A specialist maker of outdoor robots needs a radio-controlled tracked robot chassis. Its dealers will fit inspection, firefighting and farm equipment to it and support it locally. Operators send it over wet ground, kerbs and ramps where a person shouldn't go, and take it there by van. It must pass a 900 mm gate and turn on the spot.

Dealers mount equipment without drilling the machine, using the slot nuts for 6 mm slots (20 series) that they already stock. The equipment also needs 12 V and serial data. One person with hand tools must be able to change the battery in the field. A stop control on the vehicle must cut the drive and hold the machine on a slope, and a dead machine must be towable. The works will build 120 a year.

| Need | Target or limit |
|---|---|
| Payload | 100 kg, centred 150 mm above the payload surface |
| Payload surface | at least 320 × 500 mm |
| Top speed | 3 km/h |
| Supply and drive power | 48 V, 1,600 W in all |
| Slope, laden, up and down | 25° |
| Kerb | 100 mm |
| Ground clearance, standing laden | at least 120 mm |
| Width, length | at most 900 mm, 1,450 mm |
| Height without aerial | at most 550 mm |
| Mass without payload | at most 175 kg |
| Running time, laden, on level ground | at least 2 h |
| Weather | IP54 |
| Works cost | about 6,000 euros |

---

**What the slope and the turn ask of the tracks**

I start with mass, because it sets the pull. My budget is 145 kg, but adding up the groups gives nearer 157 kg, so I size with the heavier figure. With payload that is 257 kg, or 2,521 N. A 25° slope takes 2,521 × sin 25° = 1,065 N. Rolling resistance at a tenth of the load on the ground adds about 230 N, so I need 1.3 kN at the tracks.

A ten-tooth sprocket on 50 mm pitch moves the track 500 mm a turn, so 3 km/h is 100 rpm. Two 800 W motors at 3,000 rpm then want 30:1. Each gives 2.55 × 30 × 0.9 = 69 N m, which on the 79.6 mm pitch radius is 867 N a track, or 1.73 kN together. A 20:1 box would be faster but gives only 1.16 kN, and fails on the slope.

Turning on the spot scrubs the tracks sideways. With 543 mm between the first and last road wheels, 646 mm between track centres and a friction of 0.8, it takes 0.8 × 2,521 × 0.543 / 4 / 0.646 = 424 N a track with the weight spread evenly. The end wheels will carry more than their share, and at worst that doubles it. A longer footprint would climb better but cost more pull in every turn.

**Fitting two drives between the tracks**

I set the overall width at 796 mm for the gate. Two 150 mm tracks leave 496 mm, and the hull takes 464 mm of that, with 16 mm free on each side. Motors lying across the hull would be simplest. But adapter, gearbox, motor, brake and encoder come to 304 mm a side, and the hull is 458 mm inside. So the motors lie lengthwise on right-angle hypoid gearboxes with hollow outputs.

The gearbox shouldn't carry the track's pull. A 25 mm shaft in 42CrMo4 runs in two sealed 6205 bearings, 38 mm apart, in a flanged aluminium housing on the hull wall. The sprocket overhangs the outer bearing by 50.5 mm. The driver limits torque to the gearbox's 130 N m. With track tension that puts at most 2.3 kN on the sprocket, and 2,300 × 50.5 / 1,534 = 76 MPa of bending in the shaft, or 105 MPa with the torsion. Even tripled for shoulder and keyway, that stays under the 450 MPa or so that tempered 42CrMo4 bears in reversed bending. At rated pull the outer bearing carries about 3.6 kN; (14 / 3.6)³ million turns is close to 10,000 hours at full speed. The sprocket is laser-cut C45 and bolted to a keyed hub, so it can be changed without touching the bearings.

**Keeping the wheels down and the track tight**

Rigid wheels would cost less, but a stone under one would lift the whole side and its payload. I use four sprung arms a side, each with a pair of 130 mm wheels straddling the track's guide horns. Arms 2 to 4 trail, so a bump pushes them up and back. A trailing pivot for wheel 1 would lie 47 mm from the sprocket's centre, inside the sprocket, so that arm leads and lies nearly level.

The end wheels get 100 N/mm springs and the middle ones 25 N/mm. The track runs up from the end wheels to sprocket and idler, and 335 N of tension lifts each end wheel by 200 to 240 N before it carries anything. At the wheels the springs add up to about 275 N/mm, so the payload sinks the hull 981 / 275, or about 4 mm.

With the sprocket in front, forward drive pulls through the upper run and round the idler. A spring stiff enough to resist that would overtighten the track at rest. So a spring of 22 N/mm, compressed 27 mm, gives 600 N, and under drive the idler block recoils 4 mm onto a solid seat. An M12 jack screw sets the seat and two M8 bolts clamp it. The idler can also move out 22 mm to take up slack when the wheels rise.

Arms, rollers and idler hang between two 6 mm S355 plates. Each side frame stands on three 40 mm spacers. Half the laden weight acts 91 mm from the wall, which is 115 N m shared by three. Turns add side load at the ground, 220 mm below them: up to 222 N m at a friction of 0.8. Folded ribs behind the spacers spread all this over the wall and into the floor; the stress there is still to be worked out. The frame bolts are worked from outside.

**A hull the cost allows**

An aluminium hull would save mass, but the limit has room for steel, and the cost aim settles it. The floor is 2 mm and the walls 3 mm S235, laser-cut, folded, welded and powder coated. At 120 a year that needs no tools of its own. The cover is one folded blank of 1.5 mm DC01 with welded corner seams. Arm plates, frame plates and lugs are laser-cut. Bosses, axles and hubs are turned. The wheels are turned from cast nylon, since a solid 28 mm section would sink and void in a mould. Tracks, shock absorbers, gearboxes, motors and most of the electrics are bought.

The payload rests over three 30 × 30 × 1.5 mm crossbeams. If all 1,000 N bears on the middle of one, 1,000 × 512 / 4 / 1,500 gives 85 MPa. The deck is an 8 mm aluminium plate, 364 × 570 mm. Beside it run two slotted rails, 430 mm apart, whose tops stand 8 mm above it, so equipment bolted to the rails clears the deck.

**Water, power and the stop**

Four screws free the deck and open two hatches. The 48 V, 30 Ah battery lifts straight out of the rear one: its strap is 314 mm long and the opening 324 mm. The front hatch reaches the driver, contactor, fuses and brake releases. A 4 mm hatch frame stands up as a sill, and a sponge strip seals the deck around it. The cover's skirts lap the hull. The screws of cover, deck, rails and end fittings go into closed rivet nuts, and a filter fan changes the air. Four 5 mm drains let out what still gets in, once their rubber plugs are prised out from below.

The stop button breaks the 24 V that feeds the driver's enable, the contactor and both spring brakes. Each brake holds 4 × 30 = 120 N m at its sprocket, or about 3 kN for the pair, against 1,065 N on the slope. Towards the rear, heavy power cables run in clips under the left stringers, and signal and low-voltage cables under the right. Stop, isolator, charging and payload sockets sit high on the rear, with two tow lugs reaching beyond them.

**Building and servicing it**

The hull is welded, drilled for its rivet nuts and coated, and then the nuts are set. Each side frame is built on the bench with its arms and wheels, then bolted on. Gearboxes go in from above, shafts and sprockets from outside, and then the motors. The tracks go on from the side, with the spring seats run in, the outer wheels taken off again and each sprocket unbolted and laid in its track. Electrics, cover, rails, battery and deck follow.

**Against the brief**

- Payload surface: met, 364 × 570 mm. The 100 kg is to be tested: the crossbeams carry it at 85 MPa, but their posts stand 24 mm outside the wall on a 3 mm folded shelf, which needs a load test.
- Speed: met, 3 km/h at rated motor speed. Supply and power: met, 48 V and 2 × 800 W.
- Slope: the pull is met, 1.73 kN against 1.3 kN. Grip and stability are to be tested. A first static estimate puts tipping near 30° with the payload at its stated height, so a taller payload uses up the margin. Braking downhill is missed: locked tracks grip at 0.8, above tan 30° = 0.58, so a stop downhill can tip it over. The stop, or a loss of power, must slow the tracks gently before the brakes lock them; how gently, and on what reserve when the power is lost, is to be worked out. Driving down at full speed returns (1,065 − 230) × 0.833 × 0.9 = 626 W, less the motors' losses. A full battery can't take that, and the brake resistor is rated 500 W and has no heat sink, so a larger, cooled one must be chosen. The tail clears a ramp of about 30° standing, but can scrape if the rear wheels are driven hard up at its foot; the angle left then must be calculated, and the tail's lower edge raised if it is under 25°.
- Kerb: to be tested. The track's front run slopes and meets a 100 mm edge below the sprocket.
- Clearance: met, 144 mm unladen and about 140 mm laden, under the drain plugs.
- Width, length and height: met, at 796, 1,309 and 470 mm. The length includes lamp hoods and tow lugs.
- Mass: met on estimate, 145 to 157 kg; to be weighed.
- Running time: to be tested. Rolling takes about 210 W, so perhaps 350 W from the battery with losses and electrics, and 1,440 Wh would last about 4 h. Turns and slopes shorten that.
- IP54: to be tested. Each 5 mm drain has a plug, since the rating has to keep out a 1 mm wire and an open drain would miss it. The plugs are taken out only to drain the parked machine.
- Turning on the spot: to be tested. Scrub takes 424 to 848 N a track, and the rated pull is 867 N before rolling resistance. With 126 N of that, the worst turn needs 974 N. The driver's limit of 130 N m allows 1,633 N, but how long the motors can give it without overheating has to be settled first.
- Mounting and payload supply: met, with 6 mm slots of the 20 series and a socket for 12 V and serial data.
- Battery change: missed when equipment covers the deck, since that has to come off first. With the deck clear, one person undoes four deck screws and two strap screws, takes off three leads and lifts 11 kg. The battery must change places with the brake resistor, to lie behind the deck under its own sealed hatch, and tipping and the resistor's cooling be worked out again.
- Stop and towing: the brakes' torque is met, 3 kN against 1,065 N. Towing is missed, since the brake releases lie under the deck and have to be held there. They are of a kind that doesn't latch; otherwise the machine could run away on a slope. They must be led out to a handle within reach from beside the machine, clear of equipment, that closes the brakes when let go. Its place, and the pull and stroke that the two levers need, are to be worked out. The towing force is then to be tested, since the tracks turn the gearboxes and motors.
- Radio control: to be tested, for range and for the stop when the signal fails. Receiver and aerial are in the model.
- Cost: not costed. Folded steel, laser-cut plates, turned wheels and bought drives serve it. The parts list must be priced at 120 a year before release.

I accept one nuisance and not the other. Equipment that covers the deck must come off for a battery change or to release the brakes by hand, though charging from the rear doesn't need that; this has to change as said above. But I accept that the circuit boards lie under the nose, so reaching them means taking off the whole cover.

The model that follows lacks four of the things named above: the gentler stop, the larger, cooled brake resistor, the handle for the brake releases and the battery's own hatch. Don't release it for building before they are in, as without the first three someone could be hurt.

design.py (build123d, millimetres) builds the pieces and their assembly, and ends with product, the parts list, where each made piece names the folder of its shop programs. Its other words: bodies: what moves as one, the first standing still; joins: how the copies of a body hold; joints: a tree, each at 0 in the pose drawn; stops: copies that meet at the end of a range; loops: pins that close a linkage; couples: gears, screws, belts and cables; rolls: how it runs on the floor; springs: their two ends; cables: drawn only; order: each copy with the way it comes from, and how far; show: about six seconds of the product at work; along: threaded on before the wire is fixed; carries: the load of its use; yearly: how many are made in a year; spec: the ratings, loads, sizes and flows of such a product; drives: what moves each axis; tools: tool points with their payload. Part 1 of 3:

FILE: design.py
"""Tracked skid-steer robot chassis. The lamps face -y, the nose is at y = 0, and +x is the robot's left."""
from functools import cache
from math import acos, atan2, cos, degrees, dist, pi, radians, sin, sqrt, tan
from typing import NamedTuple

from build123d import *


# ---------------------------------------------------------------- cover
LENGTH = 1215
TOP_Z = 450
COVER_HALF = 345
COVER_T, COVER_R = 1.5, 1.5
NOSE_HALF, NOSE_Z, CHEEK_HALF = 307, 414, 320
BROW_HALF, BROW_Y = 303, 282
KNEE_Y, SHOULDER_Y, HIP_Y = 105, 550, 912
TAIL_HALF, TAIL_Z = 250, 386
SKIRT_Z = 342
SKIRT_SCREW_Z, SKIRT_SCREW_Y, CHEEK_SCREW_AT = 350, (417, 826, 1180), 26
SEAM = 0.4  # root gap of a welded corner; the bead that fills it is left out
SEAL_GAP, SEAL_T, SEAL_H = 2.8, 4, 6  # sponge edge trim between end panels and cover, squeezed 30%
LIP_GAP, TAPE_T, TAPE_W = 1, 1.5, 16  # play between skirt and hull, filled by sponge tape that is squeezed 33%
SKIRT_IN = COVER_T + LIP_GAP

# ---------------------------------------------------------------- hull
HULL_HALF, HULL_T, HULL_R = 232, 3, 3
PANEL_INSET = 2
FLOOR_Z, CHIN_Z, CHIN_Y = 145, 187, 92
SHELF_Z = 366
FRONT_Y, REAR_Y = PANEL_INSET + HULL_T, LENGTH - PANEL_INSET - HULL_T
FLOOR_T = 2
FLOOR_TOP = FLOOR_Z + FLOOR_T
TUBE, TUBE_WALL = 30, 1.5
BEAM_Y = (360, 615, 870)
POST_X = 256
BEAM_Z = TOP_Z - COVER_T - TUBE / 2  # the cover lies on the beams
RIB_W, RIB_DEEP, RIB_L, RIB_T = 40, 25, 210, 2
NUT_SUNK = 0.75  # countersink under the head of a closed rivet nut, whose hole is 2 over its thread
DRAIN_D, DRAIN_X, DRAIN_Y = 5, 190, 110  # one in each corner of the floor
LUG_Z, LUG_FOOT, LUG_OUT, LUG_R, LUG_EYE = 300, 80, 28, 25, 25

# ---------------------------------------------------------------- deck, rails, aerial
DECK_W, DECK_L, DECK_T, DECK_LIFT = 364, 570, 8, 4
DECK_TOP = TOP_Z + DECK_LIFT + DECK_T
HATCH_W, HATCH_L, HATCH_CORNER = 324, 221, 10  # two hatches under the deck
UPSTAND_W, UPSTAND_L, UPSTAND_CORNER = 342, BEAM_Y[2] - BEAM_Y[0] + TUBE, 6
DECK_SEAL_W, DECK_SEAL_T = 8, 6  # sponge strip, squeezed 33% when the deck bears on the hatch frame
DECK_SCREW_X = 142
RAIL, RAIL_X, RAIL_L, RAIL_Y, RAIL_FLOOR = 20, 215, 505, 598, 7
RAIL_SCREW_Y = (448, 748)
AERIAL_AT, AERIAL_H = (234, 326), 217
GROMMET_AT, GROMMET_D = (190, 333), 8

# ---------------------------------------------------------------- front and rear fittings
LAMP_X, LAMP_Z, LAMP_FLANGE, LAMP_SCREWS, LAMP_FIX = 164, 364, 58, 46, 31
LAMP_D = 42
HOOD_D, HOOD_WALL, HOOD_L, HOOD_SLANT = 50, 2, 25, 34
WINDOW_Z, WINDOW_W, WINDOW_H, WINDOW_T = 274, 124, 104, 13
WINDOW_FLANGE, WINDOW_LAND, WINDOW_BEVEL = 3, 10, 4
OPENING_W, OPENING_H = 82, 60
WINDOW_SCREWS = [(i * 57, j * 47) for i in (-1, 0, 1) for j in (-1, 0, 1) if i or j]
PANE_HOLES = [(i * x, y) for i in (-1, 1) for x, y in ((39, 34), (44.5, 0), (39, -34))]
RECESS_W, RECESS_H, RECESS_DEEP, LIGHT_T = 88, 66, 30, 1.5
BLOCK_W, BLOCK_H, BLOCK_T = 50, 38, 10
BLOCK_SCREWS = [(i * x, y) for i in (-1, 1) for x, y in ((13, 12), (17, 0), (13, -12))]
BLIND_D, BLIND_AT = 10, 17  # way for a sensor's lead in the roof of the recess
SWITCH_Z, SWITCH_W, SWITCH_H = 392, 270, 90
SWITCH_SCREWS = [(i * 125, j * 38) for i in (-1, 0, 1) for j in (-1, 1)]
PAYLOAD_X, STOP_X, ISOLATOR_X, CHARGE_X, ISOLATOR_FIX = 95, 45, -20, -85, 52
VENT_X, VENT_Z, VENT_D, VENT_W, VENT_T, VENT_FIX, FAN_L = 140, 266, 116, 136, 12, 120, 40  # fan and outlet in the rear panel

# ---------------------------------------------------------------- track, 150 x 50
TRACK_X, TRACK_W, PITCH = 323, 150, 50
BELT_T, LUG_H, HORN_H = 10, 12, 14
TEETH, SPROCKET_T = 10, 12
PITCH_R = TEETH * PITCH / 2 / pi
ROOT_R = PITCH_R - BELT_T / 2
TIP_R = ROOT_R + 18  # the track would need 42 mm of slack to ride over the teeth
SPROCKET_Y, SPROCKET_Z = 222, 208
RUN_Z = SPROCKET_Z + ROOT_R  # underside of the upper run

# ---------------------------------------------------------------- wheels
WHEEL_D, ROLLER_D, WHEEL_W, WHEEL_IN = 130, 100, 28, 26
WHEEL_Z = LUG_H + BELT_T + WHEEL_D / 2
WHEEL_Y = [330 + 181 * i for i in range(4)]
ROLLER_Y, ROLLER_Z = 442, RUN_Z - ROLLER_D / 2
IDLER_Y, IDLER_Z = 1042, RUN_Z - WHEEL_D / 2
HUB_D, CAP_D, CAP_T, CAP_SUNK, CAP_PCD = 24, 46, 3.5, 2, 36
HUB_END = WHEEL_IN + WHEEL_W - CAP_SUNK + CAP_T
AXLE_D, AXLE_HALF, COLLAR_HALF = 17, 46, 6
SEAT_D, SEAT_HALF, BOSS_HALF, LIP_D = 40, 18, 23.5, 34  # bearings 6203-2RS; their standing outer rings slide into an H7 bore
CLIP_D, CLIP_T, CLIP_GROOVE = 42.5, 1.75, 1.85  # circlip DIN 472 40
SPIGOT_D, SPIGOT_FLAT = 46, 21

# ---------------------------------------------------------------- side frame and suspension
PLATE_T, FRAME_IN = 6, 18
FRAME_OUT = FRAME_IN + PLATE_T
FRAME_NOSE, FRAME_TOP, FRAME_LOW = 317, 246, 190  # the guide horns of the upper run pass 22 mm over the top
FRAME_SLOTS = ((344, 40), (560, 64), (645, 64), (742, 64), (827, 64))  # place and length
FRAME_DEEP = 170  # where the frame overhangs its last spacer
SPACER_D, SPACER_PILOT, SPACER_Y, SPACER_Z = 40, 32, (340, 570, 830), 220
SPACER_FLOOR = 22  # under its bolt's head
SPACER_L = TRACK_X - FRAME_OUT - HULL_HALF
FORK_IN, PIVOT_HALF, PIVOT_BOSS_D, WHEEL_BOSS_D = 9, 16, 30, 50
BUSH_D, SLEEVE_D = 20, 16
SHOCK_L, SHOCK_BUMP, SHOCK_DROOP = 110, 24, 6  # between the eyes as the unladen robot stands, and the stroke from there
SPRING_FROM, SPRING_TO, SPRING_D, SPRING_FREE = 13, 88, 34, 81.5
END_SPRING, MIDDLE_SPRING = (100, 6, 6), (25, 4.5, 6.5)  # N/mm, wire, working coils; the end wheels bear pitching and the track's pull


class Arm(NamedTuple):
    wheel_y: float
    way: int  # 1: the wheel trails behind its pivot
    length: float
    slope: float
    eye_along: float
    eye_above: float
    top_y: float  # of the shock's upper eye


# The sprocket leaves no room for a pivot ahead of the first wheel, so that arm leads; it lies nearly level, and a kerb lifts it
ARMS = [Arm(WHEEL_Y[0], -1, 90, 12, 62, 26, 377), *[Arm(y, 1, 120, 40, 68, 10, y) for y in WHEEL_Y[1:]]]

# ---------------------------------------------------------------- tensioner: a jack screw sets a seat, from which a spring pushes the idler
SLIDE_IN, SLIDE_OUT = 32, 5  # the seat; run in, it frees the spring for a change of track
RECOIL, TAKE_UP = 4, 22  # the idler: back to the seat under the drive's pull, and out for the 38 mm of slack at full bump
BLOCK_NOSE, SHOE, FORK_END, FORK_TOP = 58, 46, 24, 258
IDLER_SPRING_D, IDLER_WIRE, IDLER_COILS, IDLER_FITTED, IDLER_FREE = 28, 4, 8.5, 59, 86  # 22 N/mm and 600 N, which holds 335 N in the track
POCKET_D, SEAT_L, SEAT_H, SEAT_FLOOR = IDLER_SPRING_D + 1, 36, 58, 12
SEAT_Y = IDLER_Y - BLOCK_NOSE - RECOIL - SEAT_L
POCKET_DEEP = IDLER_FITTED - RECOIL - (SEAT_L - SEAT_FLOOR)
CLAMP_AT, CLAMP_Z = 10, 21
STOP_PIN_D, STOP_PIN_L, STOP_PIN_AT = 6, 45, (-50, -35)
JACK_HEX, JACK_THREAD, JACK_TAB = 10, 52, 44
JACK_Y = SEAT_Y - SLIDE_IN - JACK_HEX - 1

# ---------------------------------------------------------------- drive; z runs outward from the hull's wall
SHAFT_D, KEY_W, KEY_H, KEY_L, KEY_DEEP = 25, 8, 7, 32, 4  # keys DIN 6885 A
HOUSING_PILOT, HOUSING_D, HOUSING_FLANGE, HOUSING_PCD = 62, 66, 110, 92
FLANGE_TOP, HOUSING_END = 11, 62
GASKET_T, GROOVE_DEEP, GROOVE_IN, GROOVE_OUT = 1.5, 1, 72, 105  # sponge gasket, squeezed 33% when the flange bears on the wall
MAIN_SEAT_D, MAIN_W, INNER_AT, OUTER_AT, LIP_SEAL_AT = 52, 15, -5, 33, 54  # bearings 6205-2RS, sliding in an H7 bore
SPROCKET_AT = TRACK_X - HULL_HALF - SPROCKET_T / 2
SPROCKET_BORE, SPROCKET_PCD = 40, 62
ADAPTER_T, BOX_SPIGOT, BOX_PCD, BOX_HALF = 26, 70, 85, 43
BOX_AT = -HULL_T - ADAPTER_T - BOX_HALF
BOX_X = HULL_HALF + BOX_AT
KEY_AT = (BOX_AT, SPROCKET_AT - 10)
MOTOR_RISE, MOTOR_AT = 50, 80
MOTOR_SQUARE, MOTOR_PCD, MOTOR_SPIGOT, MOTOR_SHAFT_D, MOTOR_SHAFT_L = 80, 90, 70, 19, 35  # servo flange, size 80
MOTOR_L, BRAKE_L, ENCODER_L = 130, 40, 22
RATIO = 30
RIB_Y = (SPROCKET_Y - 77, SPROCKET_Y + 77, *SPACER_Y)  # either side of the drive, and behind each frame spacer

# ---------------------------------------------------------------- electrics
STANDOFF_D, STANDOFF_L = 7.1, 12
TRAY_LIFT = STANDOFF_L - FLOOR_T
TRAY_Z = FLOOR_TOP + TRAY_LIFT + HULL_T
DRIVER_PLATE, DRIVER_PLATE_T, DRIVER_Y, DRIVER_FIX = (356, 236), 6, 488, (116, 176)
UNIT_Z = FLOOR_TOP + DRIVER_PLATE_T
BOARD_PLATE, BOARD_PLATE_Y, PLATE_MARGIN = (190, 220), 228, 10
BOARD_T, BOARD_LIFT = 1.6, STANDOFF_L - HULL_T
POWER_BOARD_AT, POWER_BOARD = (0, 270), (160, 100)
CONTROL_BOARD_AT, CONTROL_BOARD = (-30, 170), (80, 60)
BOARD_MARGIN = 5
RECEIVER_AT = (50, 170)
BATTERY_W, BATTERY_L, BATTERY_H, BATTERY_Y = 250, 180, 180, 742
STRAP_W, STRAP_T, STRAP_FIX = 50, 2, 147
PAD_X, PAD_W, PAD_T, PAD_SQUEEZE = 100, 40, 6, 0.28
FUSE_AT, FUSE_FIX = (95, 530), 110
BRANCH_FUSE_AT, BRANCH_FUSE_FIX = (-148, 545), 70
CONTACTOR_AT, CONTACTOR_FIX = (-100, 544), 68
RESISTOR_AT, RESISTOR_FIX = (-90, 450), 60
DUMP_Y, DUMP_FIX = 1030, 320
CLIP_Y, CLIP_Z = (440, 550, 690, 800), BEAM_Z - TUBE / 2
POWER_PORTS = {"supply": (-56, 42), "right brake": (-36, 42), "coil": (-16, 42), "stop": (4, 42), "enable": (28, 42), "left brake": (54, 42), "fan": (64, 14),
               "left lamp": (54, -42), "payload": (28, -42), "link": (-10, -42), "right lamp": (-54, -42)}
CONTROL_PORTS = {"link": (8, 23), "can": (-18, 23), "receiver": (22, -23), "serial": (2, -23), "debug": (-18, -23)}

SIDES = {"left": 1, "right": -1}
COARSE = {3: 0.5, 4: 0.7, 5: 0.8, 6: 1, 8: 1.25, 10: 1.5, 12: 1.75}
FOOT = (Align.CENTER, Align.CENTER, Align.MIN)


# ================================================================ geometry that follows from the sizes
def bevel_z(x, y):
    """Height of the cover's long front bevel, the plane through nose, brow and shoulder."""
    brow = Vector(BROW_HALF, BROW_Y, TOP_Z)
    n = (Vector(COVER_HALF, SHOULDER_Y, TOP_Z) - brow).cross(Vector(NOSE_HALF, 0, NOSE_Z) - brow)
    return TOP_Z - (n.X * (x - brow.X) + n.Y * (y - brow.Y)) / n.Z


CHEEK_WAY = Vector(COVER_HALF - CHEEK_HALF, KNEE_Y, 0).normalized()


def skirt_screws(side):
    """Planes on the outside of one skirt, at its screws."""
    at = Vector(CHEEK_HALF, 0, SKIRT_SCREW_Z) + CHEEK_WAY * CHEEK_SCREW_AT
    cheek = Plane((side * at.X, at.Y, at.Z), z_dir=(side * CHEEK_WAY.Y, -CHEEK_WAY.X, 0))
    return [cheek] + [Plane((side * COVER_HALF, y, SKIRT_SCREW_Z), z_dir=(side, 0, 0)) for y in SKIRT_SCREW_Y]


def pivot(arm):
    return arm.wheel_y - arm.way * arm.length * cos(radians(arm.slope)), WHEEL_Z + arm.length * sin(radians(arm.slope))


def lower_eye(arm):
    (y, z), a = pivot(arm), radians(arm.slope)
    return y + arm.way * (arm.eye_along * cos(a) + arm.eye_above * sin(a)), z - arm.eye_along * sin(a) + arm.eye_above * cos(a)


def upper_eye(arm):
    y, z = lower_eye(arm)
    return arm.top_y, z + sqrt(SHOCK_L**2 - (y - arm.top_y) ** 2)


def swing(arm):
    """Degrees by which the shock's stroke lets an arm drop and rise."""
    a, b = dist(pivot(arm), upper_eye(arm)), dist(pivot(arm), lower_eye(arm))
    angle = lambda shock: degrees(acos((a * a + b * b - shock * shock) / (2 * a * b)))
    return [angle(SHOCK_L) - angle(SHOCK_L + stroke) for stroke in (SHOCK_DROOP, -SHOCK_BUMP)]


# The track's inside wraps these circles (y, z, radius), anticlockwise seen from the left.
WRAP = [(SPROCKET_Y, SPROCKET_Z, ROOT_R), (WHEEL_Y[0], WHEEL_Z, WHEEL_D / 2), (WHEEL_Y[-1], WHEEL_Z, WHEEL_D / 2), (IDLER_Y, IDLER_Z, WHEEL_D / 2)]
RUN_NORMALS = [atan2(b[1] - a[1], b[0] - a[0]) - acos((a[2] - b[2]) / dist(a[:2], b[:2])) for a, b in zip(WRAP, WRAP[1:] + WRAP[:1])]


def on_wrap(circle, angle, out=0.0):
    return circle[0] + (circle[2] + out) * cos(angle), circle[1] + (circle[2] + out) * sin(angle)


def track_links(shift=0.0):
    """Place (y, z) on the belt's inside and outward angle of every drive hole, or shift pitches on; the first is on top of the sprocket."""
    legs = []
    for k, circle in enumerate(WRAP):
        turn, after = (RUN_NORMALS[k] - RUN_NORMALS[k - 1]) % (2 * pi), WRAP[(k + 1) % 4]
        legs.append((turn * (circle[2] + BELT_T / 2), circle, circle, RUN_NORMALS[k - 1], turn))
        legs.append((dist(on_wrap(circle, RUN_NORMALS[k]), on_wrap(after, RUN_NORMALS[k])), circle, after, RUN_NORMALS[k], 0))
    whole = sum(leg[0] for leg in legs)
    count, links = round(whole / PITCH), []
    for i in range(count):
        s = (i + shift) * whole / count
        for length, first, second, angle, turn in legs:
            if s <= length:
                f = s / length
                links.append((*on_wrap([p + (q - p) * f for p, q in zip(first, second)], angle + turn * f), angle + turn * f))
                break
            s -= length
    return links


def ring(pcd, count, start=0):
    return [(pcd / 2 * cos(radians(start + 360 * k / count)), pcd / 2 * sin(radians(start + 360 * k / count))) for k in range(count)]


def corners(w, h, at=(0, 0)):
    return [(at[0] + i * w / 2, at[1] + j * h / 2) for i in (-1, 1) for j in (-1, 1)]


def board_holes(size, at=(0, 0)):
    return corners(size[0] - 2 * BOARD_MARGIN, size[1] - 2 * BOARD_MARGIN, at)


def plate_holes(size, y=0):
    return corners(size[0] - 2 * PLATE_MARGIN, size[1] - 2 * PLATE_MARGIN, (0, y))


def pair(at, span):
    return [(at[0], at[1] + j * span / 2) for j in (-1, 1)]


# ================================================================ modelling helpers
def section(outline):
    """Half section in the XZ plane from (radius, z) points; a third number rounds that corner."""
    face = Face(Wire.make_polygon([(p[0], 0, p[1]) for p in outline]))
    for r, z, radius in (p for p in outline if len(p) == 3):
        face = face.fillet_2d(radius, [face.vertices().sort_by_distance((r, 0, z))[0]])
    return face


def turned(outline):
    with BuildPart() as piece:
        revolve(section(outline), Axis.Z)
    return piece.part


def tap_hole(d, thread, drilled):
    """The room of a blind tapped hole that goes down from z = 0."""
    core = round(d - COARSE[d] + 0.01, 1) / 2
    return turned([(0, 0), (d / 2, 0), (d / 2, -thread), (core, -thread), (core, -drilled), (0, -drilled - 0.6 * core)])


def folded(facets, bends, t, r):
    """Folded sheet. facets: flat polygons of one skin, the first anticlockwise seen from outside, with the metal behind them.
    bends: (parent, child) pairs, bent at inside radius r. Other edges that two facets share become open corner seams."""
    points = {name: [Vector(p) for p in polygon] for name, polygon in facets.items()}
    sides = lambda name: list(zip(points[name], points[name][1:] + points[name][:1]))
    for parent, child in bends:
        if any(side in sides(parent) for side in sides(child)):
            points[child].reverse()
    normal = {name: sum((a.cross(b) for a, b in sides(name)), Vector()).normalized() for name in points}
    flats, bent = {}, {}
    for name in points:
        lines = []
        for a, b in sides(name):
            other, way, back = next((o for o in points if (b, a) in sides(o)), None), (b - a).normalized(), 0
            if other:
                angle = radians(normal[name].get_angle(normal[other]))
                convex = normal[name].cross(normal[other]).dot(way) > 0
                is_bend = (name, other) in bends or (other, name) in bends
                back = (r + t * convex) * tan(angle / 2) if is_bend else t * tan(angle / 2) + SEAM / 2 / cos(angle / 2)
            lines.append((a + normal[name].cross(way) * back, way, other))
        ends = []
        for (p, u, _), (q, v, _) in zip(lines[-1:] + lines, lines):
            tip = p + u * ((q - p).cross(v).dot(normal[name]) / u.cross(v).dot(normal[name]))
            blunt = t / u.cross(v).length  # a spike is cut back to one thickness of width
            ends.append([tip - u * blunt, tip + v * blunt] if u.dot(v) < -0.9 else [tip])
        flats[name] = sum(ends, [])
        for k, (_, way, other) in enumerate(lines):
            after = (k + 1) % len(lines)
            bent[name, other] = ends[k][-1] + way * t * bool(lines[k - 1][2]), ends[after][0] - way * t * bool(lines[after][2]), way
    with BuildPart() as sheet:
        for name, polygon in flats.items():
            extrude(Face(Wire.make_polygon(polygon)), t, dir=-normal[name])
        for parent, child in bends:
            (a, b, way), (d, c, _), n = bent[parent, child], bent[child, parent], normal[parent]
            a, b = a + way * max((c - a).dot(way), 0), b + way * min((d - b).dot(way), 0)
            spin = n.cross(normal[child]).normalized()
            centre = a - n * (r + t) if spin.dot(way) > 0 else a + n * r
            revolve(Face(Wire.make_polygon([a, b, b - n * t, a - n * t])), Axis(centre, spin), n.get_angle(normal[child]))
    return sheet.part


def open_box(w, h, deep, t):
    """A folded pan that stands on z = 0."""
    low = [(-w / 2, -h / 2, 0), (-w / 2, h / 2, 0), (w / 2, h / 2, 0), (w / 2, -h / 2, 0)]
    walls = {k: [a, b, (*b[:2], deep), (*a[:2], deep)] for k, (a, b) in enumerate(zip(low, low[1:] + low[:1]), 1)}
    return folded({"base": low, **walls}, [("base", k) for k in (1, 3, 2, 4)], t, t)


def folded_strip(line, width, bends, t):
    """A strip along y, folded to a line of (x, z) points; its legs are numbered from 1."""
    legs = {k: [(a[0], -width / 2, a[1]), (a[0], width / 2, a[1]), (b[0], width / 2, b[1]), (b[0], -width / 2, b[1])] for k, (a, b) in enumerate(zip(line, line[1:]), 1)}
    return folded(legs, bends, t, t)


def mirrored(half):
    """A whole outline from the points of its +x half."""
    return half + [(-x, y) for x, y in reversed(half)]


# ================================================================ hull: steel sheet, stitch and seam welded (MAG), powder coated
HOUSING_SCREWS = ring(HOUSING_PCD, 8, 22.5)
STRAP_POSTS = [(i * STRAP_FIX, BATTERY_Y) for i in (-1, 1)]
PLATE_POSTS = plate_holes(BOARD_PLATE, BOARD_PLATE_Y)
DUMP_POSTS = [(i * DUMP_FIX / 2, DUMP_Y) for i in (-1, 1)]
DRAINS = corners(2 * DRAIN_X, LENGTH - 2 * DRAIN_Y, (0, LENGTH / 2))
FLOOR_POSTS = PLATE_POSTS + DUMP_POSTS + STRAP_POSTS
FLOOR_STUDS = plate_holes(DRIVER_PLATE, DRIVER_Y) + pair((0, DRIVER_Y), DRIVER_PLATE[1] - 2 * PLATE_MARGIN)


def make_floor():
    x = HULL_HALF - HULL_T
    line = [(FRONT_Y, CHIN_Z), (CHIN_Y, FLOOR_Z), (LENGTH - CHIN_Y, FLOOR_Z), (REAR_Y, CHIN_Z)]
    strip = lambda a, b: [(-x, *a), (-x, *b), (x, *b), (x, *a)]
    with BuildPart() as floor:
        add(folded({"floor": strip(*line[1:3]), "chin": strip(*line[:2]), "tail": strip(*line[2:])}, [("floor", "chin"), ("floor", "tail")], FLOOR_T, HULL_R))
        with Locations(*[(x, y, FLOOR_TOP) for x, y in FLOOR_POSTS]):
            Hole(STANDOFF_D / 2)  # blind M5 self-clinching standoffs
        with Locations(*[(x, y, FLOOR_TOP) for x, y in FLOOR_STUDS]):
            Hole(5 / 2)  # M5 self-clinching studs
        with Locations(*[(x, y, FLOOR_TOP) for x, y in DRAINS]):
            Hole(DRAIN_D / 2)
    return floor.part


def skirt_line(inward):
    """Plan of the left skirt from front panel to rear panel, so far inside its outer face."""
    rim = COVER_HALF - inward
    knee_y = ((rim - CHEEK_HALF) * CHEEK_WAY.Y + inward) / CHEEK_WAY.X
    return [(CHEEK_HALF + (FRONT_Y * CHEEK_WAY.X - inward) / CHEEK_WAY.Y, FRONT_Y), (rim, knee_y), (rim, REAR_Y)]


@cache
def make_left_wall():
    x, edge = HULL_HALF - HULL_T, skirt_line(SKIRT_IN)
    lip = lambda a, b: [(*a, SHELF_Z), (*b, SHELF_Z), (*b, SKIRT_Z), (*a, SKIRT_Z)]
    side = [(FRONT_Y, SHELF_Z), (REAR_Y, SHELF_Z), (REAR_Y, CHIN_Z), (LENGTH - CHIN_Y, FLOOR_Z), (CHIN_Y, FLOOR_Z), (FRONT_Y, CHIN_Z)]
    facets = {"wall": [(x, *p) for p in side], "shelf": [(*p, SHELF_Z) for p in [(x, FRONT_Y), *edge, (x, REAR_Y)]], "cheek": lip(*edge[:2]), "lip": lip(*edge[1:])}
    with BuildPart() as wall:
        add(folded(facets, [("wall", "shelf"), ("shelf", "cheek"), ("shelf", "lip")], HULL_T, HULL_R))
        with BuildSketch(Plane.YZ.offset(x)):
            with Locations((SPROCKET_Y, SPROCKET_Z)):
                Circle((HOUSING_PILOT + 0.5) / 2)
                with Locations(*HOUSING_SCREWS):
                    Circle(9 / 2)
            with Locations(*[(y, SPACER_Z) for y in SPACER_Y]):
                Circle(13 / 2)
        extrude(amount=HULL_T, mode=Mode.SUBTRACT)
        with Locations(*[plane.offset(-SKIRT_IN).location for plane in skirt_screws(1)]):
            Hole(7 / 2, 8)  # M5 rivet nuts, drilled from a template once the hull is welded
    return wall.part


def make_right_wall():
    with BuildPart() as wall:
        add(make_left_wall())
        mirror(about=Plane.YZ, mode=Mode.REPLACE)
    return wall.part


def make_wall_rib():
    """Carries the moment of a frame spacer or of the drive to floor and shelf. Beside the drive its hole takes a plug weld."""
    with BuildPart() as rib:
        add(folded_strip([(-RIB_W / 2, RIB_DEEP), (-RIB_W / 2, 0), (RIB_W / 2, 0), (RIB_W / 2, RIB_DEEP)], RIB_L, [(2, 1), (2, 3)], RIB_T))
        with Locations((0, SPACER_Z - FLOOR_TOP - RIB_L / 2, RIB_T)):
            Hole(14.8 / 2)  # pilot of a weld nut DIN 929 M12
    return rib.part


# The cover over an end panel: half width and height of its top, slope of its bevel, and half width of the panel.
FRONT_ROOF = NOSE_HALF, NOSE_Z + 0.3, atan2(NOSE_Z - bevel_z(CHEEK_HALF, 0), CHEEK_HALF - NOSE_HALF), CHEEK_HALF - COVER_T
REAR_ROOF = TAIL_HALF + 1, TOP_Z, atan2(TOP_Z - TAIL_Z, COVER_HALF - TAIL_HALF), COVER_HALF - COVER_T - 0.5
FRONT_NUTS = [(x, WINDOW_Z + y) for x, y in WINDOW_SCREWS] + [p for s in SIDES.values() for p in corners(LAMP_SCREWS, LAMP_SCREWS, (s * LAMP_X, LAMP_Z))]
VENT_SCREWS = corners(VENT_FIX, VENT_FIX)
REAR_NUTS = [(x, SWITCH_Z + y) for x, y in SWITCH_SCREWS] + [(s * VENT_X + x, VENT_Z + y) for s in SIDES.values() for x, y in VENT_SCREWS]


def roofline(roof, gap):
    """End and corner of a line that runs gap under the cover."""
    (half, z, slope, edge), down = roof, COVER_T + gap
    x = half - down * tan(slope / 2)
    return [(edge, z - down - (edge - x) * tan(slope)), (x, z - down)]


def end_panel(roof, nuts):
    with BuildPart() as panel:
        with BuildSketch() as outline:
            Polygon(*mirrored([(HULL_HALF, CHIN_Z - 1), (HULL_HALF, SKIRT_Z), (roof[-1], SKIRT_Z), *roofline(roof, SEAL_GAP)]), align=None)
            fillet(outline.vertices(), 1.5)
        extrude(amount=HULL_T)
        with Locations(*[(x, y, HULL_T) for x, y in nuts]):
            CounterSinkHole(6 / 2, 6 / 2 + NUT_SUNK, 8, 90)  # M4 rivet nuts
    return panel.part


def make_front_panel():
    with BuildPart() as panel:
        add(end_panel(FRONT_ROOF, FRONT_NUTS))
        with BuildSketch():
            with Locations((0, WINDOW_Z)):
                RectangleRounded(RECESS_W - 2 * LIGHT_T, RECESS_H - 2 * LIGHT_T, 1.5)
            with Locations((-LAMP_X, LAMP_Z), (LAMP_X, LAMP_Z)):
                Circle(LAMP_D / 2 + 1)
        extrude(amount=HULL_T, mode=Mode.SUBTRACT)
    return panel.part


def make_rear_panel():
    with BuildPart() as panel:
        add(end_panel(REAR_ROOF, REAR_NUTS))
        with BuildSketch():
            with Locations((0, SWITCH_Z)):
                RectangleRounded(SWITCH_W - 40, SWITCH_H - 28, 6)
            with Locations((-VENT_X, VENT_Z), (VENT_X, VENT_Z)):
                Circle(VENT_D / 2)
        extrude(amount=HULL_T, mode=Mode.SUBTRACT)
    return panel.part


def make_tow_lug():
    """For winch and lashing. The two stand in line with the walls and 24 mm beyond the switches, which they guard"""
    with BuildPart() as lug:
        with BuildSketch():
            Polygon((0, -LUG_FOOT / 2), (LUG_OUT, -LUG_R), (LUG_OUT, LUG_R), (0, LUG_FOOT / 2), align=None)
            with Locations((LUG_OUT, 0)):
                Circle(LUG_R)
                Circle(LUG_EYE / 2, mode=Mode.SUBTRACT)
        extrude(amount=PLATE_T)
    return lug.part


BEAM_L = 2 * POST_X + TUBE
STRINGER_L = BEAM_Y[1] - BEAM_Y[0] - TUBE
STRINGER_Y = [(a + b) / 2 for a, b in zip(BEAM_Y, BEAM_Y[1:])]
POST_L = BEAM_Z - TUBE / 2 - SHELF_Z
TUBE_CORNER = 2


def square_tube(length, nuts=(), vent=True):
    """30 mm tube along x. Its holes for M6 rivet nuts are drilled from one template once the hull is welded; a vent, which faces into the hull, lets the weld gas out."""
    with BuildPart() as tube:
        with BuildSketch(Plane.YZ):
            RectangleRounded(TUBE, TUBE, TUBE_CORNER)
            RectangleRounded(TUBE - 2 * TUBE_WALL, TUBE - 2 * TUBE_WALL, TUBE_CORNER - TUBE_WALL, mode=Mode.SUBTRACT)
        extrude(amount=length / 2, both=True)
        for x in nuts:
            with Locations((x, 0, TUBE / 2)):
                CounterSinkHole(8 / 2, 8 / 2 + NUT_SUNK, TUBE_WALL + 1, 90)
        if vent:
            with Locations((0, 0, TUBE / 2)):
                Hole(4 / 2, TUBE_WALL + 1)
    return tube.part


def make_deck_beam():
    return square_tube(BEAM_L, (-DECK_SCREW_X, DECK_SCREW_X), vent=False)


def make_middle_beam():
    return square_tube(BEAM_L, vent=False)


def make_front_stringer():
    return square_tube(STRINGER_L, [RAIL_SCREW_Y[0] - STRINGER_Y[0]], vent=False)


def make_rear_stringer():
    return square_tube(STRINGER_L, [RAIL_SCREW_Y[1] - STRINGER_Y[1]], vent=False)


def make_post():
    return square_tube(POST_L)


RECESS_ROOF = Pos(0, RECESS_H / 2, BLIND_AT) * Rot(-90, 0, 0)


def make_recess_box():
    with BuildPart() as box:
        add(open_box(RECESS_W, RECESS_H, RECESS_DEEP, LIGHT_T))
        with Locations(*BLOCK_SCREWS):
            Hole(3.4 / 2)
        with Locations(RECESS_ROOF):
            Hole(BLIND_D / 2, 2 * LIGHT_T)
    return box.part


def make_battery_tray():
    with BuildPart() as tray:
        add(open_box(BATTERY_W + 5, BATTERY_L + 5, 25, LIGHT_T))
        with BuildSketch():
            with GridLocations(BATTERY_W / 2 - 10, 0, 2, 1):
                RectangleRounded(BATTERY_W / 2 - 40, BATTERY_L - 50, 12)  # the tray is welded down along these windows
        extrude(amount=LIGHT_T, mode=Mode.SUBTRACT)
    return tray.part


# ================================================================ cover and what it carries
def make_cover():
    """Nine folds and eight corner seams, which are TIG welded and ground flush before coating. The skirts lap the hull's lips and shed rain."""
    facets, bends, named = {}, [("top", "nose")], {}
    for s in (1, -1):
        nose, brow = (s * NOSE_HALF, 0, NOSE_Z), (s * BROW_HALF, BROW_Y, TOP_Z)
        shoulder, hip, tail = (s * COVER_HALF, SHOULDER_Y, TOP_Z), (s * COVER_HALF, HIP_Y, TOP_Z), (s * TAIL_HALF, LENGTH, TOP_Z)
        cheek, knee = [(s * x, y, bevel_z(x, y)) for x, y in ((CHEEK_HALF, 0), (COVER_HALF, KNEE_Y))]
        heel = (s * COVER_HALF, LENGTH, TAIL_Z)
        hem = lambda p: (*p[:2], SKIRT_Z)
        facets |= {("bevel", s): [nose, brow, shoulder, knee, cheek], ("corner", s): [hip, tail, heel],
                   ("skirt", s): [shoulder, hip, heel, hem(heel), hem(knee), knee], ("cheek", s): [cheek, knee, hem(knee), hem(cheek)]}
        bends += [("top", ("bevel", s)), ("top", ("corner", s)), ("top", ("skirt", s)), (("skirt", s), ("cheek", s))]
        named[s] = [nose, brow, shoulder, hip, tail]
    facets |= {"top": named[1][1:] + named[-1][:0:-1], "nose": named[1][:2] + named[-1][1::-1]}
    with BuildPart() as cover:
        add(folded(facets, bends, COVER_T, COVER_R))
        with Locations(*[plane.location for s in (1, -1) for plane in skirt_screws(s)]):
            Hole(6.6 / 2, 4)
        with Locations(*[(x, y, TOP_Z) for x, y in DECK_SCREWS + RAIL_SCREWS]):
            Hole(9 / 2, 4)  # hatch frame and rails are bedded in sealant over these
        with Locations((*GROMMET_AT, TOP_Z)):
            Hole(GROMMET_D / 2, 4)
        with BuildSketch(Plane.XY.offset(TOP_Z)):
            with Locations(*[(0, y) for y in STRINGER_Y]):
                RectangleRounded(HATCH_W, HATCH_L, HATCH_CORNER)
        extrude(amount=-COVER_T, mode=Mode.SUBTRACT)
    return cover.part


DECK_SCREWS = [(i * DECK_SCREW_X, y) for i in (1, -1) for y in BEAM_Y[::2]]
RAIL_SCREWS = [(i * RAIL_X, y) for i in (1, -1) for y in RAIL_SCREW_Y]
DECK_HOLES = [(x, y - BEAM_Y[1]) for x, y in DECK_SCREWS]


def make_deck_plate():
    """Four screws free it and open the way to battery, driver, contactor, both fuses and the brakes' release levers."""
    with BuildPart() as deck:
        with BuildSketch():
            RectangleRounded(DECK_W, DECK_L, 2)
        extrude(amount=DECK_T)
        with Locations(*DECK_HOLES):
            Hole(7 / 2)
    return deck.part


def make_hatch_frame():
    """Carries the deck over the three beams, and as an upstand keeps water out of the hatches"""
    with BuildPart() as frame:
        with BuildSketch():
            RectangleRounded(UPSTAND_W, UPSTAND_L, UPSTAND_CORNER)
            with Locations(*[(0, y - BEAM_Y[1]) for y in STRINGER_Y]):
                RectangleRounded(HATCH_W, HATCH_L, HATCH_CORNER, mode=Mode.SUBTRACT)
            with Locations(*DECK_HOLES):
                Circle(9 / 2, mode=Mode.SUBTRACT)
        extrude(amount=DECK_LIFT)
    return frame.part


# T-slot of the 20 series: 6.2 wide at the lips, for slot 6 nuts
RAIL_SECTION = mirrored([(RAIL / 2 - 0.6, 0), (RAIL / 2, 0.6), (RAIL / 2, RAIL - 0.6), (RAIL / 2 - 0.6, RAIL), (3.1, RAIL), (3.1, RAIL - 2.5), (6, RAIL - 2.5), (6, RAIL_FLOOR)])
RAIL_HOLES = [y - RAIL_Y for y in RAIL_SCREW_Y]


def make_rail():
    with BuildPart() as rail:
        with BuildSketch(Plane.YZ):
            Polygon(*RAIL_SECTION, align=None)
        extrude(amount=RAIL_L / 2, both=True)
        with Locations(*[(x, 0, RAIL) for x in RAIL_HOLES]):
            CounterBoreHole(6.6 / 2, 11 / 2, 4)
    return rail.part


# ================================================================ front and rear fittings; flanges, lamps and sensor block are bedded in sealant
COLLAR_CORNER, OPENING_CORNER, FLANGE_CORNER = 6, 3.5, 2
PANE_TAP = (3, 6, 8)  # M3, for a sensor's pane: thread, drilled


def make_window_frame():
    hole = tap_hole(*PANE_TAP)
    with BuildPart() as frame:
        with BuildSketch():
            RectangleRounded(WINDOW_W, WINDOW_H, FLANGE_CORNER)
        extrude(amount=WINDOW_FLANGE)
        with BuildSketch():
            RectangleRounded(WINDOW_W - 2 * WINDOW_LAND, WINDOW_H - 2 * WINDOW_LAND, COLLAR_CORNER)
        extrude(amount=WINDOW_T)
        chamfer(frame.edges().group_by(Axis.Z)[-1], WINDOW_BEVEL)
        with BuildSketch():
            RectangleRounded(OPENING_W, OPENING_H, OPENING_CORNER)
        extrude(amount=WINDOW_T, mode=Mode.SUBTRACT)
        with Locations(*WINDOW_SCREWS):
            Hole(4.5 / 2)
        with Locations(*[(x, y, WINDOW_T) for x, y in PANE_HOLES]):
            add(hole, mode=Mode.SUBTRACT)
    return frame.part


def make_sensor_block():
    with BuildPart() as block:
        with BuildSketch():
            RectangleRounded(BLOCK_W, BLOCK_H, 3)
        extrude(amount=BLOCK_T)
        with Locations(*[(x, y, BLOCK_T) for x, y in BLOCK_SCREWS]):
            CounterBoreHole(3.4 / 2, 6 / 2, 3)
    return block.part


def make_lamp_flange():
    with BuildPart() as flange:
        with BuildSketch():
            RectangleRounded(LAMP_FLANGE, LAMP_FLANGE, 6)
            Circle(20.5 / 2, mode=Mode.SUBTRACT)
            with Locations(*corners(LAMP_SCREWS, LAMP_SCREWS)):
                Circle(4.5 / 2, mode=Mode.SUBTRACT)
            with Locations(*ring(LAMP_FIX, 2)):
                Circle(4.5 / 2, mode=Mode.SUBTRACT)
        extrude(amount=HULL_T)
    return flange.part


def make_lamp_hood():
    with BuildPart() as hood:
        with BuildSketch():
            Circle(HOOD_D / 2)
            Circle(HOOD_D / 2 - HOOD_WALL, mode=Mode.SUBTRACT)
        extrude(amount=2 * HOOD_L)
        split(bisect_by=Plane((0, 0, HOOD_L), z_dir=(0, -sin(radians(HOOD_SLANT)), cos(radians(HOOD_SLANT)))), keep=Keep.BOTTOM)
    return hood.part


def make_switch_panel():
    with BuildPart() as panel:
        with BuildSketch():
            RectangleRounded(SWITCH_W, SWITCH_H, 6)
            with Locations(*SWITCH_SCREWS, *[(ISOLATOR_X + x, y) for x, y in ring(ISOLATOR_FIX, 2)]):
                Circle(4.5 / 2, mode=Mode.SUBTRACT)
            with Locations((STOP_X, 0), (CHARGE_X, 0), (PAYLOAD_X, 0)):
                Circle(22.4 / 2, mode=Mode.SUBTRACT)  # 22 mm panel hole, IEC 60947-5-1
            with Locations((ISOLATOR_X, 0)):
                Circle(38 / 2, mode=Mode.SUBTRACT)
        extrude(amount=HULL_T)
    return panel.part


# ================================================================ side frames
def frame_plate(slots):
    """x runs along the robot and y up. It ends in a fork for the idler block's shoe, inside the circle of the track's guide horns."""
    first, _, third, last = map(pivot, ARMS)  # the first two arms hang from one lobe
    lower = [(FRAME_NOSE, FRAME_LOW)]
    for (y, z), half, after in ((first, 18, FRAME_LOW), (third, 12, FRAME_LOW), (last, 12, FRAME_DEEP)):
        lower += [(y - 42, FRAME_LOW), (y - half, z - 19), (y + half, z - 19), (y + 42, after)]
    end, hump = IDLER_Y + FORK_END, ROLLER_Z + SPIGOT_D / 2 + 8
    fork = [(end - 36, FRAME_DEEP), (end, FRAME_DEEP + 16), (end, FORK_TOP - 6), (end - 6, FORK_TOP), (end - 76, FORK_TOP), (SPACER_Y[2] + 20, FRAME_TOP)]
    upper = [(ROLLER_Y + 42, FRAME_TOP), (ROLLER_Y + 20, hump), (ROLLER_Y - 20, hump), (ROLLER_Y - 42, FRAME_TOP), (FRAME_NOSE, FRAME_TOP)]
    with BuildPart() as plate:
        with BuildSketch() as outline:
            Polygon(*lower, *fork, *upper, align=None)
            fillet([v for v in outline.vertices() if v.X < IDLER_Y], 10)
            with Locations(*map(pivot, ARMS)):
                Circle(10.5 / 2, mode=Mode.SUBTRACT)
            with Locations(*map(upper_eye, ARMS)):
                Circle(8.4 / 2, mode=Mode.SUBTRACT)
            for y, length in slots:
                with Locations((y, SPACER_Z)):
                    SlotOverall(length, 26, mode=Mode.SUBTRACT)
            with Locations((IDLER_Y - SLIDE_IN - SHOE / 2 - 1, IDLER_Z)):
                RectangleRounded(3 * SHOE, SHOE + 0.4, 3, align=(Align.MIN, Align.CENTER), mode=Mode.SUBTRACT)
            with Locations((IDLER_Y + STOP_PIN_AT[0] + (TAKE_UP - SLIDE_IN - 1) / 2, IDLER_Z + STOP_PIN_AT[1])):
                SlotOverall(TAKE_UP + SLIDE_IN + 1 + STOP_PIN_D, STOP_PIN_D + 1, mode=Mode.SUBTRACT)
            with Locations(*[(SEAT_Y + CLAMP_AT + (SLIDE_OUT - SLIDE_IN) / 2, IDLER_Z + z) for z in (CLAMP_Z, -CLAMP_Z)]):
                SlotOverall(SLIDE_IN + SLIDE_OUT + 8, 9, mode=Mode.SUBTRACT)
            with Locations((JACK_Y - PLATE_T / 2, IDLER_Z)):
                Rectangle(PLATE_T + 0.2, JACK_TAB + 0.2, mode=Mode.SUBTRACT)
            with Locations((JACK_Y + JACK_HEX / 2, IDLER_Z)):
                Rectangle(JACK_HEX + 1, JACK_TAB - 8, mode=Mode.SUBTRACT)  # window for the spanner
        extrude(amount=PLATE_T)
    return plate.part


def make_inner_frame_plate():
    with BuildPart() as plate:
        add(frame_plate(FRAME_SLOTS[2:4]))
        with BuildSketch():
            with Locations((ROLLER_Y, ROLLER_Z)):
                Circle((SPIGOT_D + 0.3) / 2)
                with Locations((0, SPIGOT_FLAT + 0.15)):
                    Rectangle(SPIGOT_D, 5, align=(Align.CENTER, Align.MIN), mode=Mode.SUBTRACT)  # keys the roller housing
            with Locations(*[(y, SPACER_Z) for y in SPACER_Y]):
                Circle((SPACER_PILOT + 0.3) / 2)
        extrude(amount=PLATE_T, mode=Mode.SUBTRACT)
    return plate.part


def make_outer_frame_plate():
    with BuildPart() as plate:
        add(frame_plate(FRAME_SLOTS))
        with Locations((ROLLER_Y, ROLLER_Z)):
            Hole((SPIGOT_D + 0.3) / 2)
    return plate.part


FRAME_SPACER = [(6.5, 0), (SPACER_D / 2 - 1, 0), (SPACER_D / 2, 1), (SPACER_D / 2, SPACER_L), (SPACER_PILOT / 2, SPACER_L), (SPACER_PILOT / 2, SPACER_L + 4.5),
                (SPACER_PILOT / 2 - 0.5, SPACER_L + 5), (12.5, SPACER_L + 5), (12.5, SPACER_FLOOR), (6.5, SPACER_FLOOR)]


def make_frame_spacer():
    """Its M12 bolt is worked from outside, through a slot of the outer frame plate."""
    return turned(FRAME_SPACER)


# ================================================================ swing arms
def fork_plate(arm):
    with BuildPart() as plate:
        with BuildSketch() as outline:
            Circle(PIVOT_BOSS_D / 2 + 7)
            with Locations((arm.length, 0)):
                Circle(WHEEL_BOSS_D / 2 + 8)
            Rectangle(arm.length, 32, align=(Align.MIN, Align.CENTER))
            with Locations((arm.eye_along, arm.eye_above)):
                Circle(12)
                Rectangle(24, arm.eye_above, align=(Align.CENTER, Align.MAX))
            fillet([v for v in outline.vertices() if abs(abs(v.Y) - 16) < 0.01], 8)
            Circle((PIVOT_BOSS_D + 0.3) / 2, mode=Mode.SUBTRACT)
            with Locations((arm.length, 0)):
                Circle((WHEEL_BOSS_D + 0.3) / 2, mode=Mode.SUBTRACT)
            with Locations((arm.eye_along, arm.eye_above)):
                Circle(8.4 / 2, mode=Mode.SUBTRACT)
        extrude(amount=PLATE_T)
    return plate.part


def make_front_arm_plate():
    return fork_plate(ARMS[0])


def make_arm_plate():
    return fork_plate(ARMS[1])


def bearing_seat(half, bore=SEAT_D):
    """Inside of a seat for two 6203 bearings, from its mouth at +z: lead-in, circlip groove, bore and lip."""
    r, mouth, groove = bore / 2, SEAT_D / 2 + 0.5, SEAT_HALF + CLIP_GROOVE
    return [(mouth, half), (r, half - mouth + r), (r, groove), (CLIP_D / 2, groove), (CLIP_D / 2, SEAT_HALF), (r, SEAT_HALF), (r, -SEAT_HALF), (LIP_D / 2, -SEAT_HALF), (LIP_D / 2, -half)]


def shouldered(d, half, collar_d, collar_half):
    """Outside of a boss with a collar in its middle, from -z to +z."""
    r = d / 2
    low = [(r - 0.5, -half), (r, 0.5 - half), (r, -collar_half), (collar_d / 2, -collar_half)]
    return low + [(x, -z) for x, z in reversed(low)]


WHEEL_BOSS_OUTSIDE = shouldered(WHEEL_BOSS_D, BOSS_HALF, WHEEL_BOSS_D + 4, FORK_IN)
PIVOT_BOSS_OUTSIDE = shouldered(PIVOT_BOSS_D, PIVOT_HALF, PIVOT_BOSS_D + 4, FORK_IN)
ROLLER_HOUSING = shouldered(SPIGOT_D, BOSS_HALF, SPIGOT_D + 8, FRAME_IN) + bearing_seat(BOSS_HALF)


def plain_bore(d, half):
    return [(d / 2 + 0.5, half), (d / 2, half - 0.5), (d / 2, 0.5 - half), (d / 2 + 0.5, -half)]


def make_wheel_boss():
    return turned(WHEEL_BOSS_OUTSIDE + bearing_seat(BOSS_HALF))


def make_pivot_boss():
    return turned(PIVOT_BOSS_OUTSIDE + plain_bore(BUSH_D, PIVOT_HALF))


BUSH_FLANGE = FRAME_IN - PIVOT_HALF - 0.2
PIVOT_BUSH = [(SLEEVE_D / 2, -12), (BUSH_D / 2 - 0.4, -12), (BUSH_D / 2 + 0.025, -11), (BUSH_D / 2 + 0.025, 0), (13, 0), (13, BUSH_FLANGE),
              (SLEEVE_D / 2 + 0.4, BUSH_FLANGE), (SLEEVE_D / 2, BUSH_FLANGE - 0.4)]
SLEEVE_R = SLEEVE_D / 2 - 0.05  # half of this play is left once the bushes are pressed in
PIVOT_SLEEVE = [(5.25, -FRAME_IN), (SLEEVE_R - 0.4, -FRAME_IN), (SLEEVE_R, 0.4 - FRAME_IN), (SLEEVE_R, FRAME_IN - 0.4), (SLEEVE_R - 0.4, FRAME_IN), (5.25, FRAME_IN)]


def make_pivot_bush():
    return turned(PIVOT_BUSH)


def make_pivot_sleeve():
    return turned(PIVOT_SLEEVE)


# ================================================================ wheels
K5, SLIP = 0.003, 0.025  # on the radius: a bearing's seat, and what a hub slides over
AXLE_END = [(0, AXLE_HALF), (AXLE_D / 2 - SLIP - 0.7, AXLE_HALF), (AXLE_D / 2 - SLIP, AXLE_HALF - 0.7), (AXLE_D / 2 - SLIP, SEAT_HALF + 0.5),
            (AXLE_D / 2 + K5, SEAT_HALF), (AXLE_D / 2 + K5, COLLAR_HALF), (11, COLLAR_HALF)]
AXLE = AXLE_END + [(r, -z) for r, z in reversed(AXLE_END)]
END_TAP = (8, 19, 23)  # M8: thread, drilled


def make_axle():
    hole = tap_hole(*END_TAP)
    with BuildPart() as axle:
        revolve(section(AXLE), Axis.Z)
        with Locations(Pos(0, 0, AXLE_HALF), Pos(0, 0, -AXLE_HALF) * Rot(180, 0, 0)):
            add(hole, mode=Mode.SUBTRACT)
    return axle.part


HUB_R = HUB_D / 2 - SLIP
WHEEL_HUB = [(AXLE_D / 2 + 0.5, SEAT_HALF), (HUB_R - 0.5, SEAT_HALF), (HUB_R, SEAT_HALF + 0.5), (HUB_R, HUB_END - CAP_T), (CAP_D / 2, HUB_END - CAP_T),
             (CAP_D / 2, HUB_END - 0.5), (CAP_D / 2 - 0.5, HUB_END), (9, HUB_END), (4.5, HUB_END - 4.5), (4.5, AXLE_HALF + 1), (AXLE_D / 2, AXLE_HALF + 1), (AXLE_D / 2, SEAT_HALF + 0.5)]
CAP_SCREWS = ring(CAP_PCD, 3, 90)
CAP_TAP = (4, 15, 18)


def make_wheel_hub():
    with BuildPart() as hub:
        revolve(section(WHEEL_HUB), Axis.Z)
        with Locations(*CAP_SCREWS):
            Hole(4.5 / 2)
    return hub.part


def wheel_outline(d):
    r, bore, sunk = d / 2, HUB_D / 2 + 0.05, WHEEL_W - CAP_SUNK
    return [(bore, 0), (r, 0, 3), (r, WHEEL_W - 2.5, 3), (r - 16, WHEEL_W), (CAP_D / 2 + 0.5, WHEEL_W), (CAP_D / 2 + 0.5, sunk), (bore + 0.6, sunk), (bore, sunk - 0.6)]


def wheel(d):
    hole = tap_hole(*CAP_TAP)
    with BuildPart() as disc:
        revolve(section(wheel_outline(d)), Axis.Z)
        with Locations(*[(x, y, WHEEL_W - CAP_SUNK) for x, y in CAP_SCREWS]):
            add(hole, mode=Mode.SUBTRACT)
    return disc.part


def make_road_wheel():
    return wheel(WHEEL_D)


def make_carrier_roller():
    return wheel(ROLLER_D)


def make_roller_housing():
    with BuildPart() as housing:
        revolve(section(ROLLER_HOUSING), Axis.Z)
        with Locations((0, SPIGOT_FLAT, -FRAME_IN)):
            Box(SPIGOT_D, 5, PLATE_T, align=(Align.CENTER, Align.MIN, Align.MAX), mode=Mode.SUBTRACT)
    return housing.part


# ================================================================ tensioner
IDLER_HALF, BLOCK_CORNER = FRAME_IN - 0.3, 3  # it slides between the frame plates, which the clamp bolts draw onto the wider spring seat
IDLER_OUTLINE = [(-BLOCK_NOSE, 29), (-BLOCK_NOSE, -42), (16 - BLOCK_NOSE, -42), (26, -29), (26, 29)]
SEAT_W = 2 * FRAME_IN - 0.1

def make_idler_block():
    """x runs along the robot and y up. A square shoe on either side runs in the frame's fork."""
    seat = [(0, BOSS_HALF), *bearing_seat(BOSS_HALF), (0, -BOSS_HALF)]
    with BuildPart() as block:
        with BuildSketch() as outline:
            Polygon(*IDLER_OUTLINE, align=None)
            fillet(outline.vertices(), BLOCK_CORNER)
        extrude(amount=IDLER_HALF, both=True)
        with BuildSketch():
            RectangleRounded(SHOE, SHOE, BLOCK_CORNER)
        extrude(amount=BOSS_HALF, both=True)
        revolve(section(seat), Axis.Z, mode=Mode.SUBTRACT)
        with Locations(STOP_PIN_AT):
            Hole(STOP_PIN_D / 2)
        with BuildSketch(Plane.YZ.offset(-BLOCK_NOSE)):
            Circle(POCKET_D / 2)
        extrude(amount=POCKET_DEEP, mode=Mode.SUBTRACT)
    return block.part


def make_spring_seat():
    """z runs along the spring and y up. Its rim stops the idler block when the drive pulls."""
    with BuildPart() as seat:
        with BuildSketch():
            RectangleRounded(SEAT_W, SEAT_H, 1)
        extrude(amount=SEAT_L)
        with Locations((0, 0, SEAT_L)):
            CounterBoreHole(12 / 2, POCKET_D / 2, SEAT_L - SEAT_FLOOR)  # M12
        with BuildSketch(Plane.YZ):
            with Locations((CLAMP_Z, CLAMP_AT), (-CLAMP_Z, CLAMP_AT)):
                Circle(8.5 / 2)
        extrude(amount=SEAT_W, both=True, mode=Mode.SUBTRACT)
    return seat.part


def make_idler_spring():
    return tube_piece(IDLER_SPRING_D - 2 * IDLER_WIRE, IDLER_SPRING_D, IDLER_FITTED)


def make_jack_plate():
    with BuildPart() as plate:
        with BuildSketch():
            Rectangle(2 * FRAME_IN - 0.2, JACK_TAB + 12)
            Rectangle(2 * FRAME_OUT, JACK_TAB)
            Circle(10.3 / 2, mode=Mode.SUBTRACT)
        extrude(amount=PLATE_T)
    return plate.part


JACK_AF, E_CLIP_AT = 13, -PLATE_T - 1.2
JACK_SCREW = [(0, -11), (4.5, -11), (5, -10.5), (5, E_CLIP_AT), (4, E_CLIP_AT), (4, E_CLIP_AT + 1.1), (5, E_CLIP_AT + 1.1), (5, 0), (8, 0), (8, JACK_HEX),
              (4.7, JACK_HEX), (4.7, JACK_HEX + 3), (6, JACK_HEX + 3), (6, JACK_HEX + JACK_THREAD - 1.2), (4.8, JACK_HEX + JACK_THREAD), (0, JACK_HEX + JACK_THREAD)]  # M12


def make_jack_screw():
    with BuildPart() as screw:
        revolve(section(JACK_SCREW), Axis.Z)
        with BuildSketch():
            RegularPolygon(JACK_AF / 2, 6, major_radius=False)
        extrude(amount=2 * JACK_THREAD, both=True, mode=Mode.INTERSECT)
    return screw.part


# ================================================================ drive
TOOTH_ROOT, TOOTH_WAIST, TOOTH_TIP = 21, 19, 10  # the flank stands steep where a drive bar bears on it, and tapers beyond the belt


def make_sprocket():
    flank = [(ROOT_R - 2, -TOOTH_ROOT / 2), (ROOT_R + BELT_T - 2, -TOOTH_WAIST / 2), (TIP_R, -TOOTH_TIP / 2)]
    with BuildPart() as sprocket:
        with BuildSketch() as outline:
            Circle(ROOT_R)
            with PolarLocations(0, TEETH, 90):
                Polygon(*flank, *[(r, -w) for r, w in reversed(flank)], align=None)
            fillet([v for v in outline.vertices() if abs(v.Y) > 0.01], 2.5)
            Circle((SPROCKET_BORE + 0.3) / 2, mode=Mode.SUBTRACT)
            with Locations(*ring(SPROCKET_PCD, 6)):
                Circle(9 / 2, mode=Mode.SUBTRACT)
            with Locations(*ring(108, TEETH, 360 / TEETH)):
                Circle(19 / 2, mode=Mode.SUBTRACT)
        extrude(amount=SPROCKET_T)
    return sprocket.part


HUB_FROM, HUB_TO, HUB_FLANGE_T = OUTER_AT + MAIN_W, SPROCKET_AT + SPROCKET_T, 12
SPROCKET_HUB = [(SHAFT_D / 2 + 0.5, HUB_FROM), (15.5, HUB_FROM), (15.5, HUB_FROM + 2.5), (19, HUB_FROM + 2.5), (20, HUB_FROM + 4.5), (20, SPROCKET_AT - HUB_FLANGE_T),
                (39.5, SPROCKET_AT - HUB_FLANGE_T), (40, SPROCKET_AT - HUB_FLANGE_T + 0.5), (40, SPROCKET_AT), (SPROCKET_BORE / 2, SPROCKET_AT), (SPROCKET_BORE / 2, HUB_TO - 0.7),
                (SPROCKET_BORE / 2 - 0.7, HUB_TO), (SHAFT_D / 2 + 0.5, HUB_TO), (SHAFT_D / 2, HUB_TO - 0.5), (SHAFT_D / 2, HUB_FROM + 0.5)]
KEYWAY_TO = SHAFT_D / 2 + 3.3


def make_sprocket_hub():
    with BuildPart() as hub:
        revolve(section(SPROCKET_HUB), Axis.Z)
        with Locations(*ring(SPROCKET_PCD, 6)):
            Hole(8 / 2)  # M8
        Box(KEYWAY_TO, KEY_W, HUB_TO, align=(Align.MIN, Align.CENTER, Align.MIN), mode=Mode.SUBTRACT)
    return hub.part


SHAFT_FROM, SHAFT_TO = BOX_AT - BOX_HALF, HUB_TO - 1
DRIVE_SHAFT = [(0, SHAFT_FROM), (SHAFT_D / 2 - SLIP - 1, SHAFT_FROM), (SHAFT_D / 2 - SLIP, SHAFT_FROM + 1), (SHAFT_D / 2 - SLIP, INNER_AT - 0.5), (SHAFT_D / 2 + K5, INNER_AT),
               (SHAFT_D / 2 + K5, INNER_AT + MAIN_W), (15.5, INNER_AT + MAIN_W), (15.5, OUTER_AT), (SHAFT_D / 2 + K5, OUTER_AT), (SHAFT_D / 2 + K5, HUB_FROM),
               (SHAFT_D / 2 - SLIP, HUB_FROM + 0.5), (SHAFT_D / 2 - SLIP, SHAFT_TO - 1), (SHAFT_D / 2 - SLIP - 1, SHAFT_TO), (0, SHAFT_TO)]
KEY_FLOOR = SHAFT_D / 2 - KEY_DEEP


def make_drive_shaft():
    hole = tap_hole(*END_TAP)
    with BuildPart() as shaft:
        revolve(section(DRIVE_SHAFT), Axis.Z)
        with Locations(Pos(0, 0, SHAFT_TO), Pos(0, 0, SHAFT_FROM) * Rot(180, 0, 0)):
            add(hole, mode=Mode.SUBTRACT)  # the inner one takes a puller
        with BuildSketch(Plane.YZ.offset(KEY_FLOOR)):
            with Locations(*[(0, z) for z in KEY_AT]):
                SlotOverall(KEY_L, KEY_W, rotation=90)
        extrude(amount=KEY_H, mode=Mode.SUBTRACT)
    return shaft.part


def make_shaft_washer():
    with BuildPart() as washer:
        Cylinder(36 / 2, HULL_T, align=FOOT)
        Hole(9 / 2)
    return washer.part


MAIN_CLIP_D, MAIN_CLIP_T, MAIN_GROOVE = 55, 2, 2.15  # circlip DIN 472 52
PILOT_END, MAIN_R = INNER_AT - 4, MAIN_SEAT_D / 2
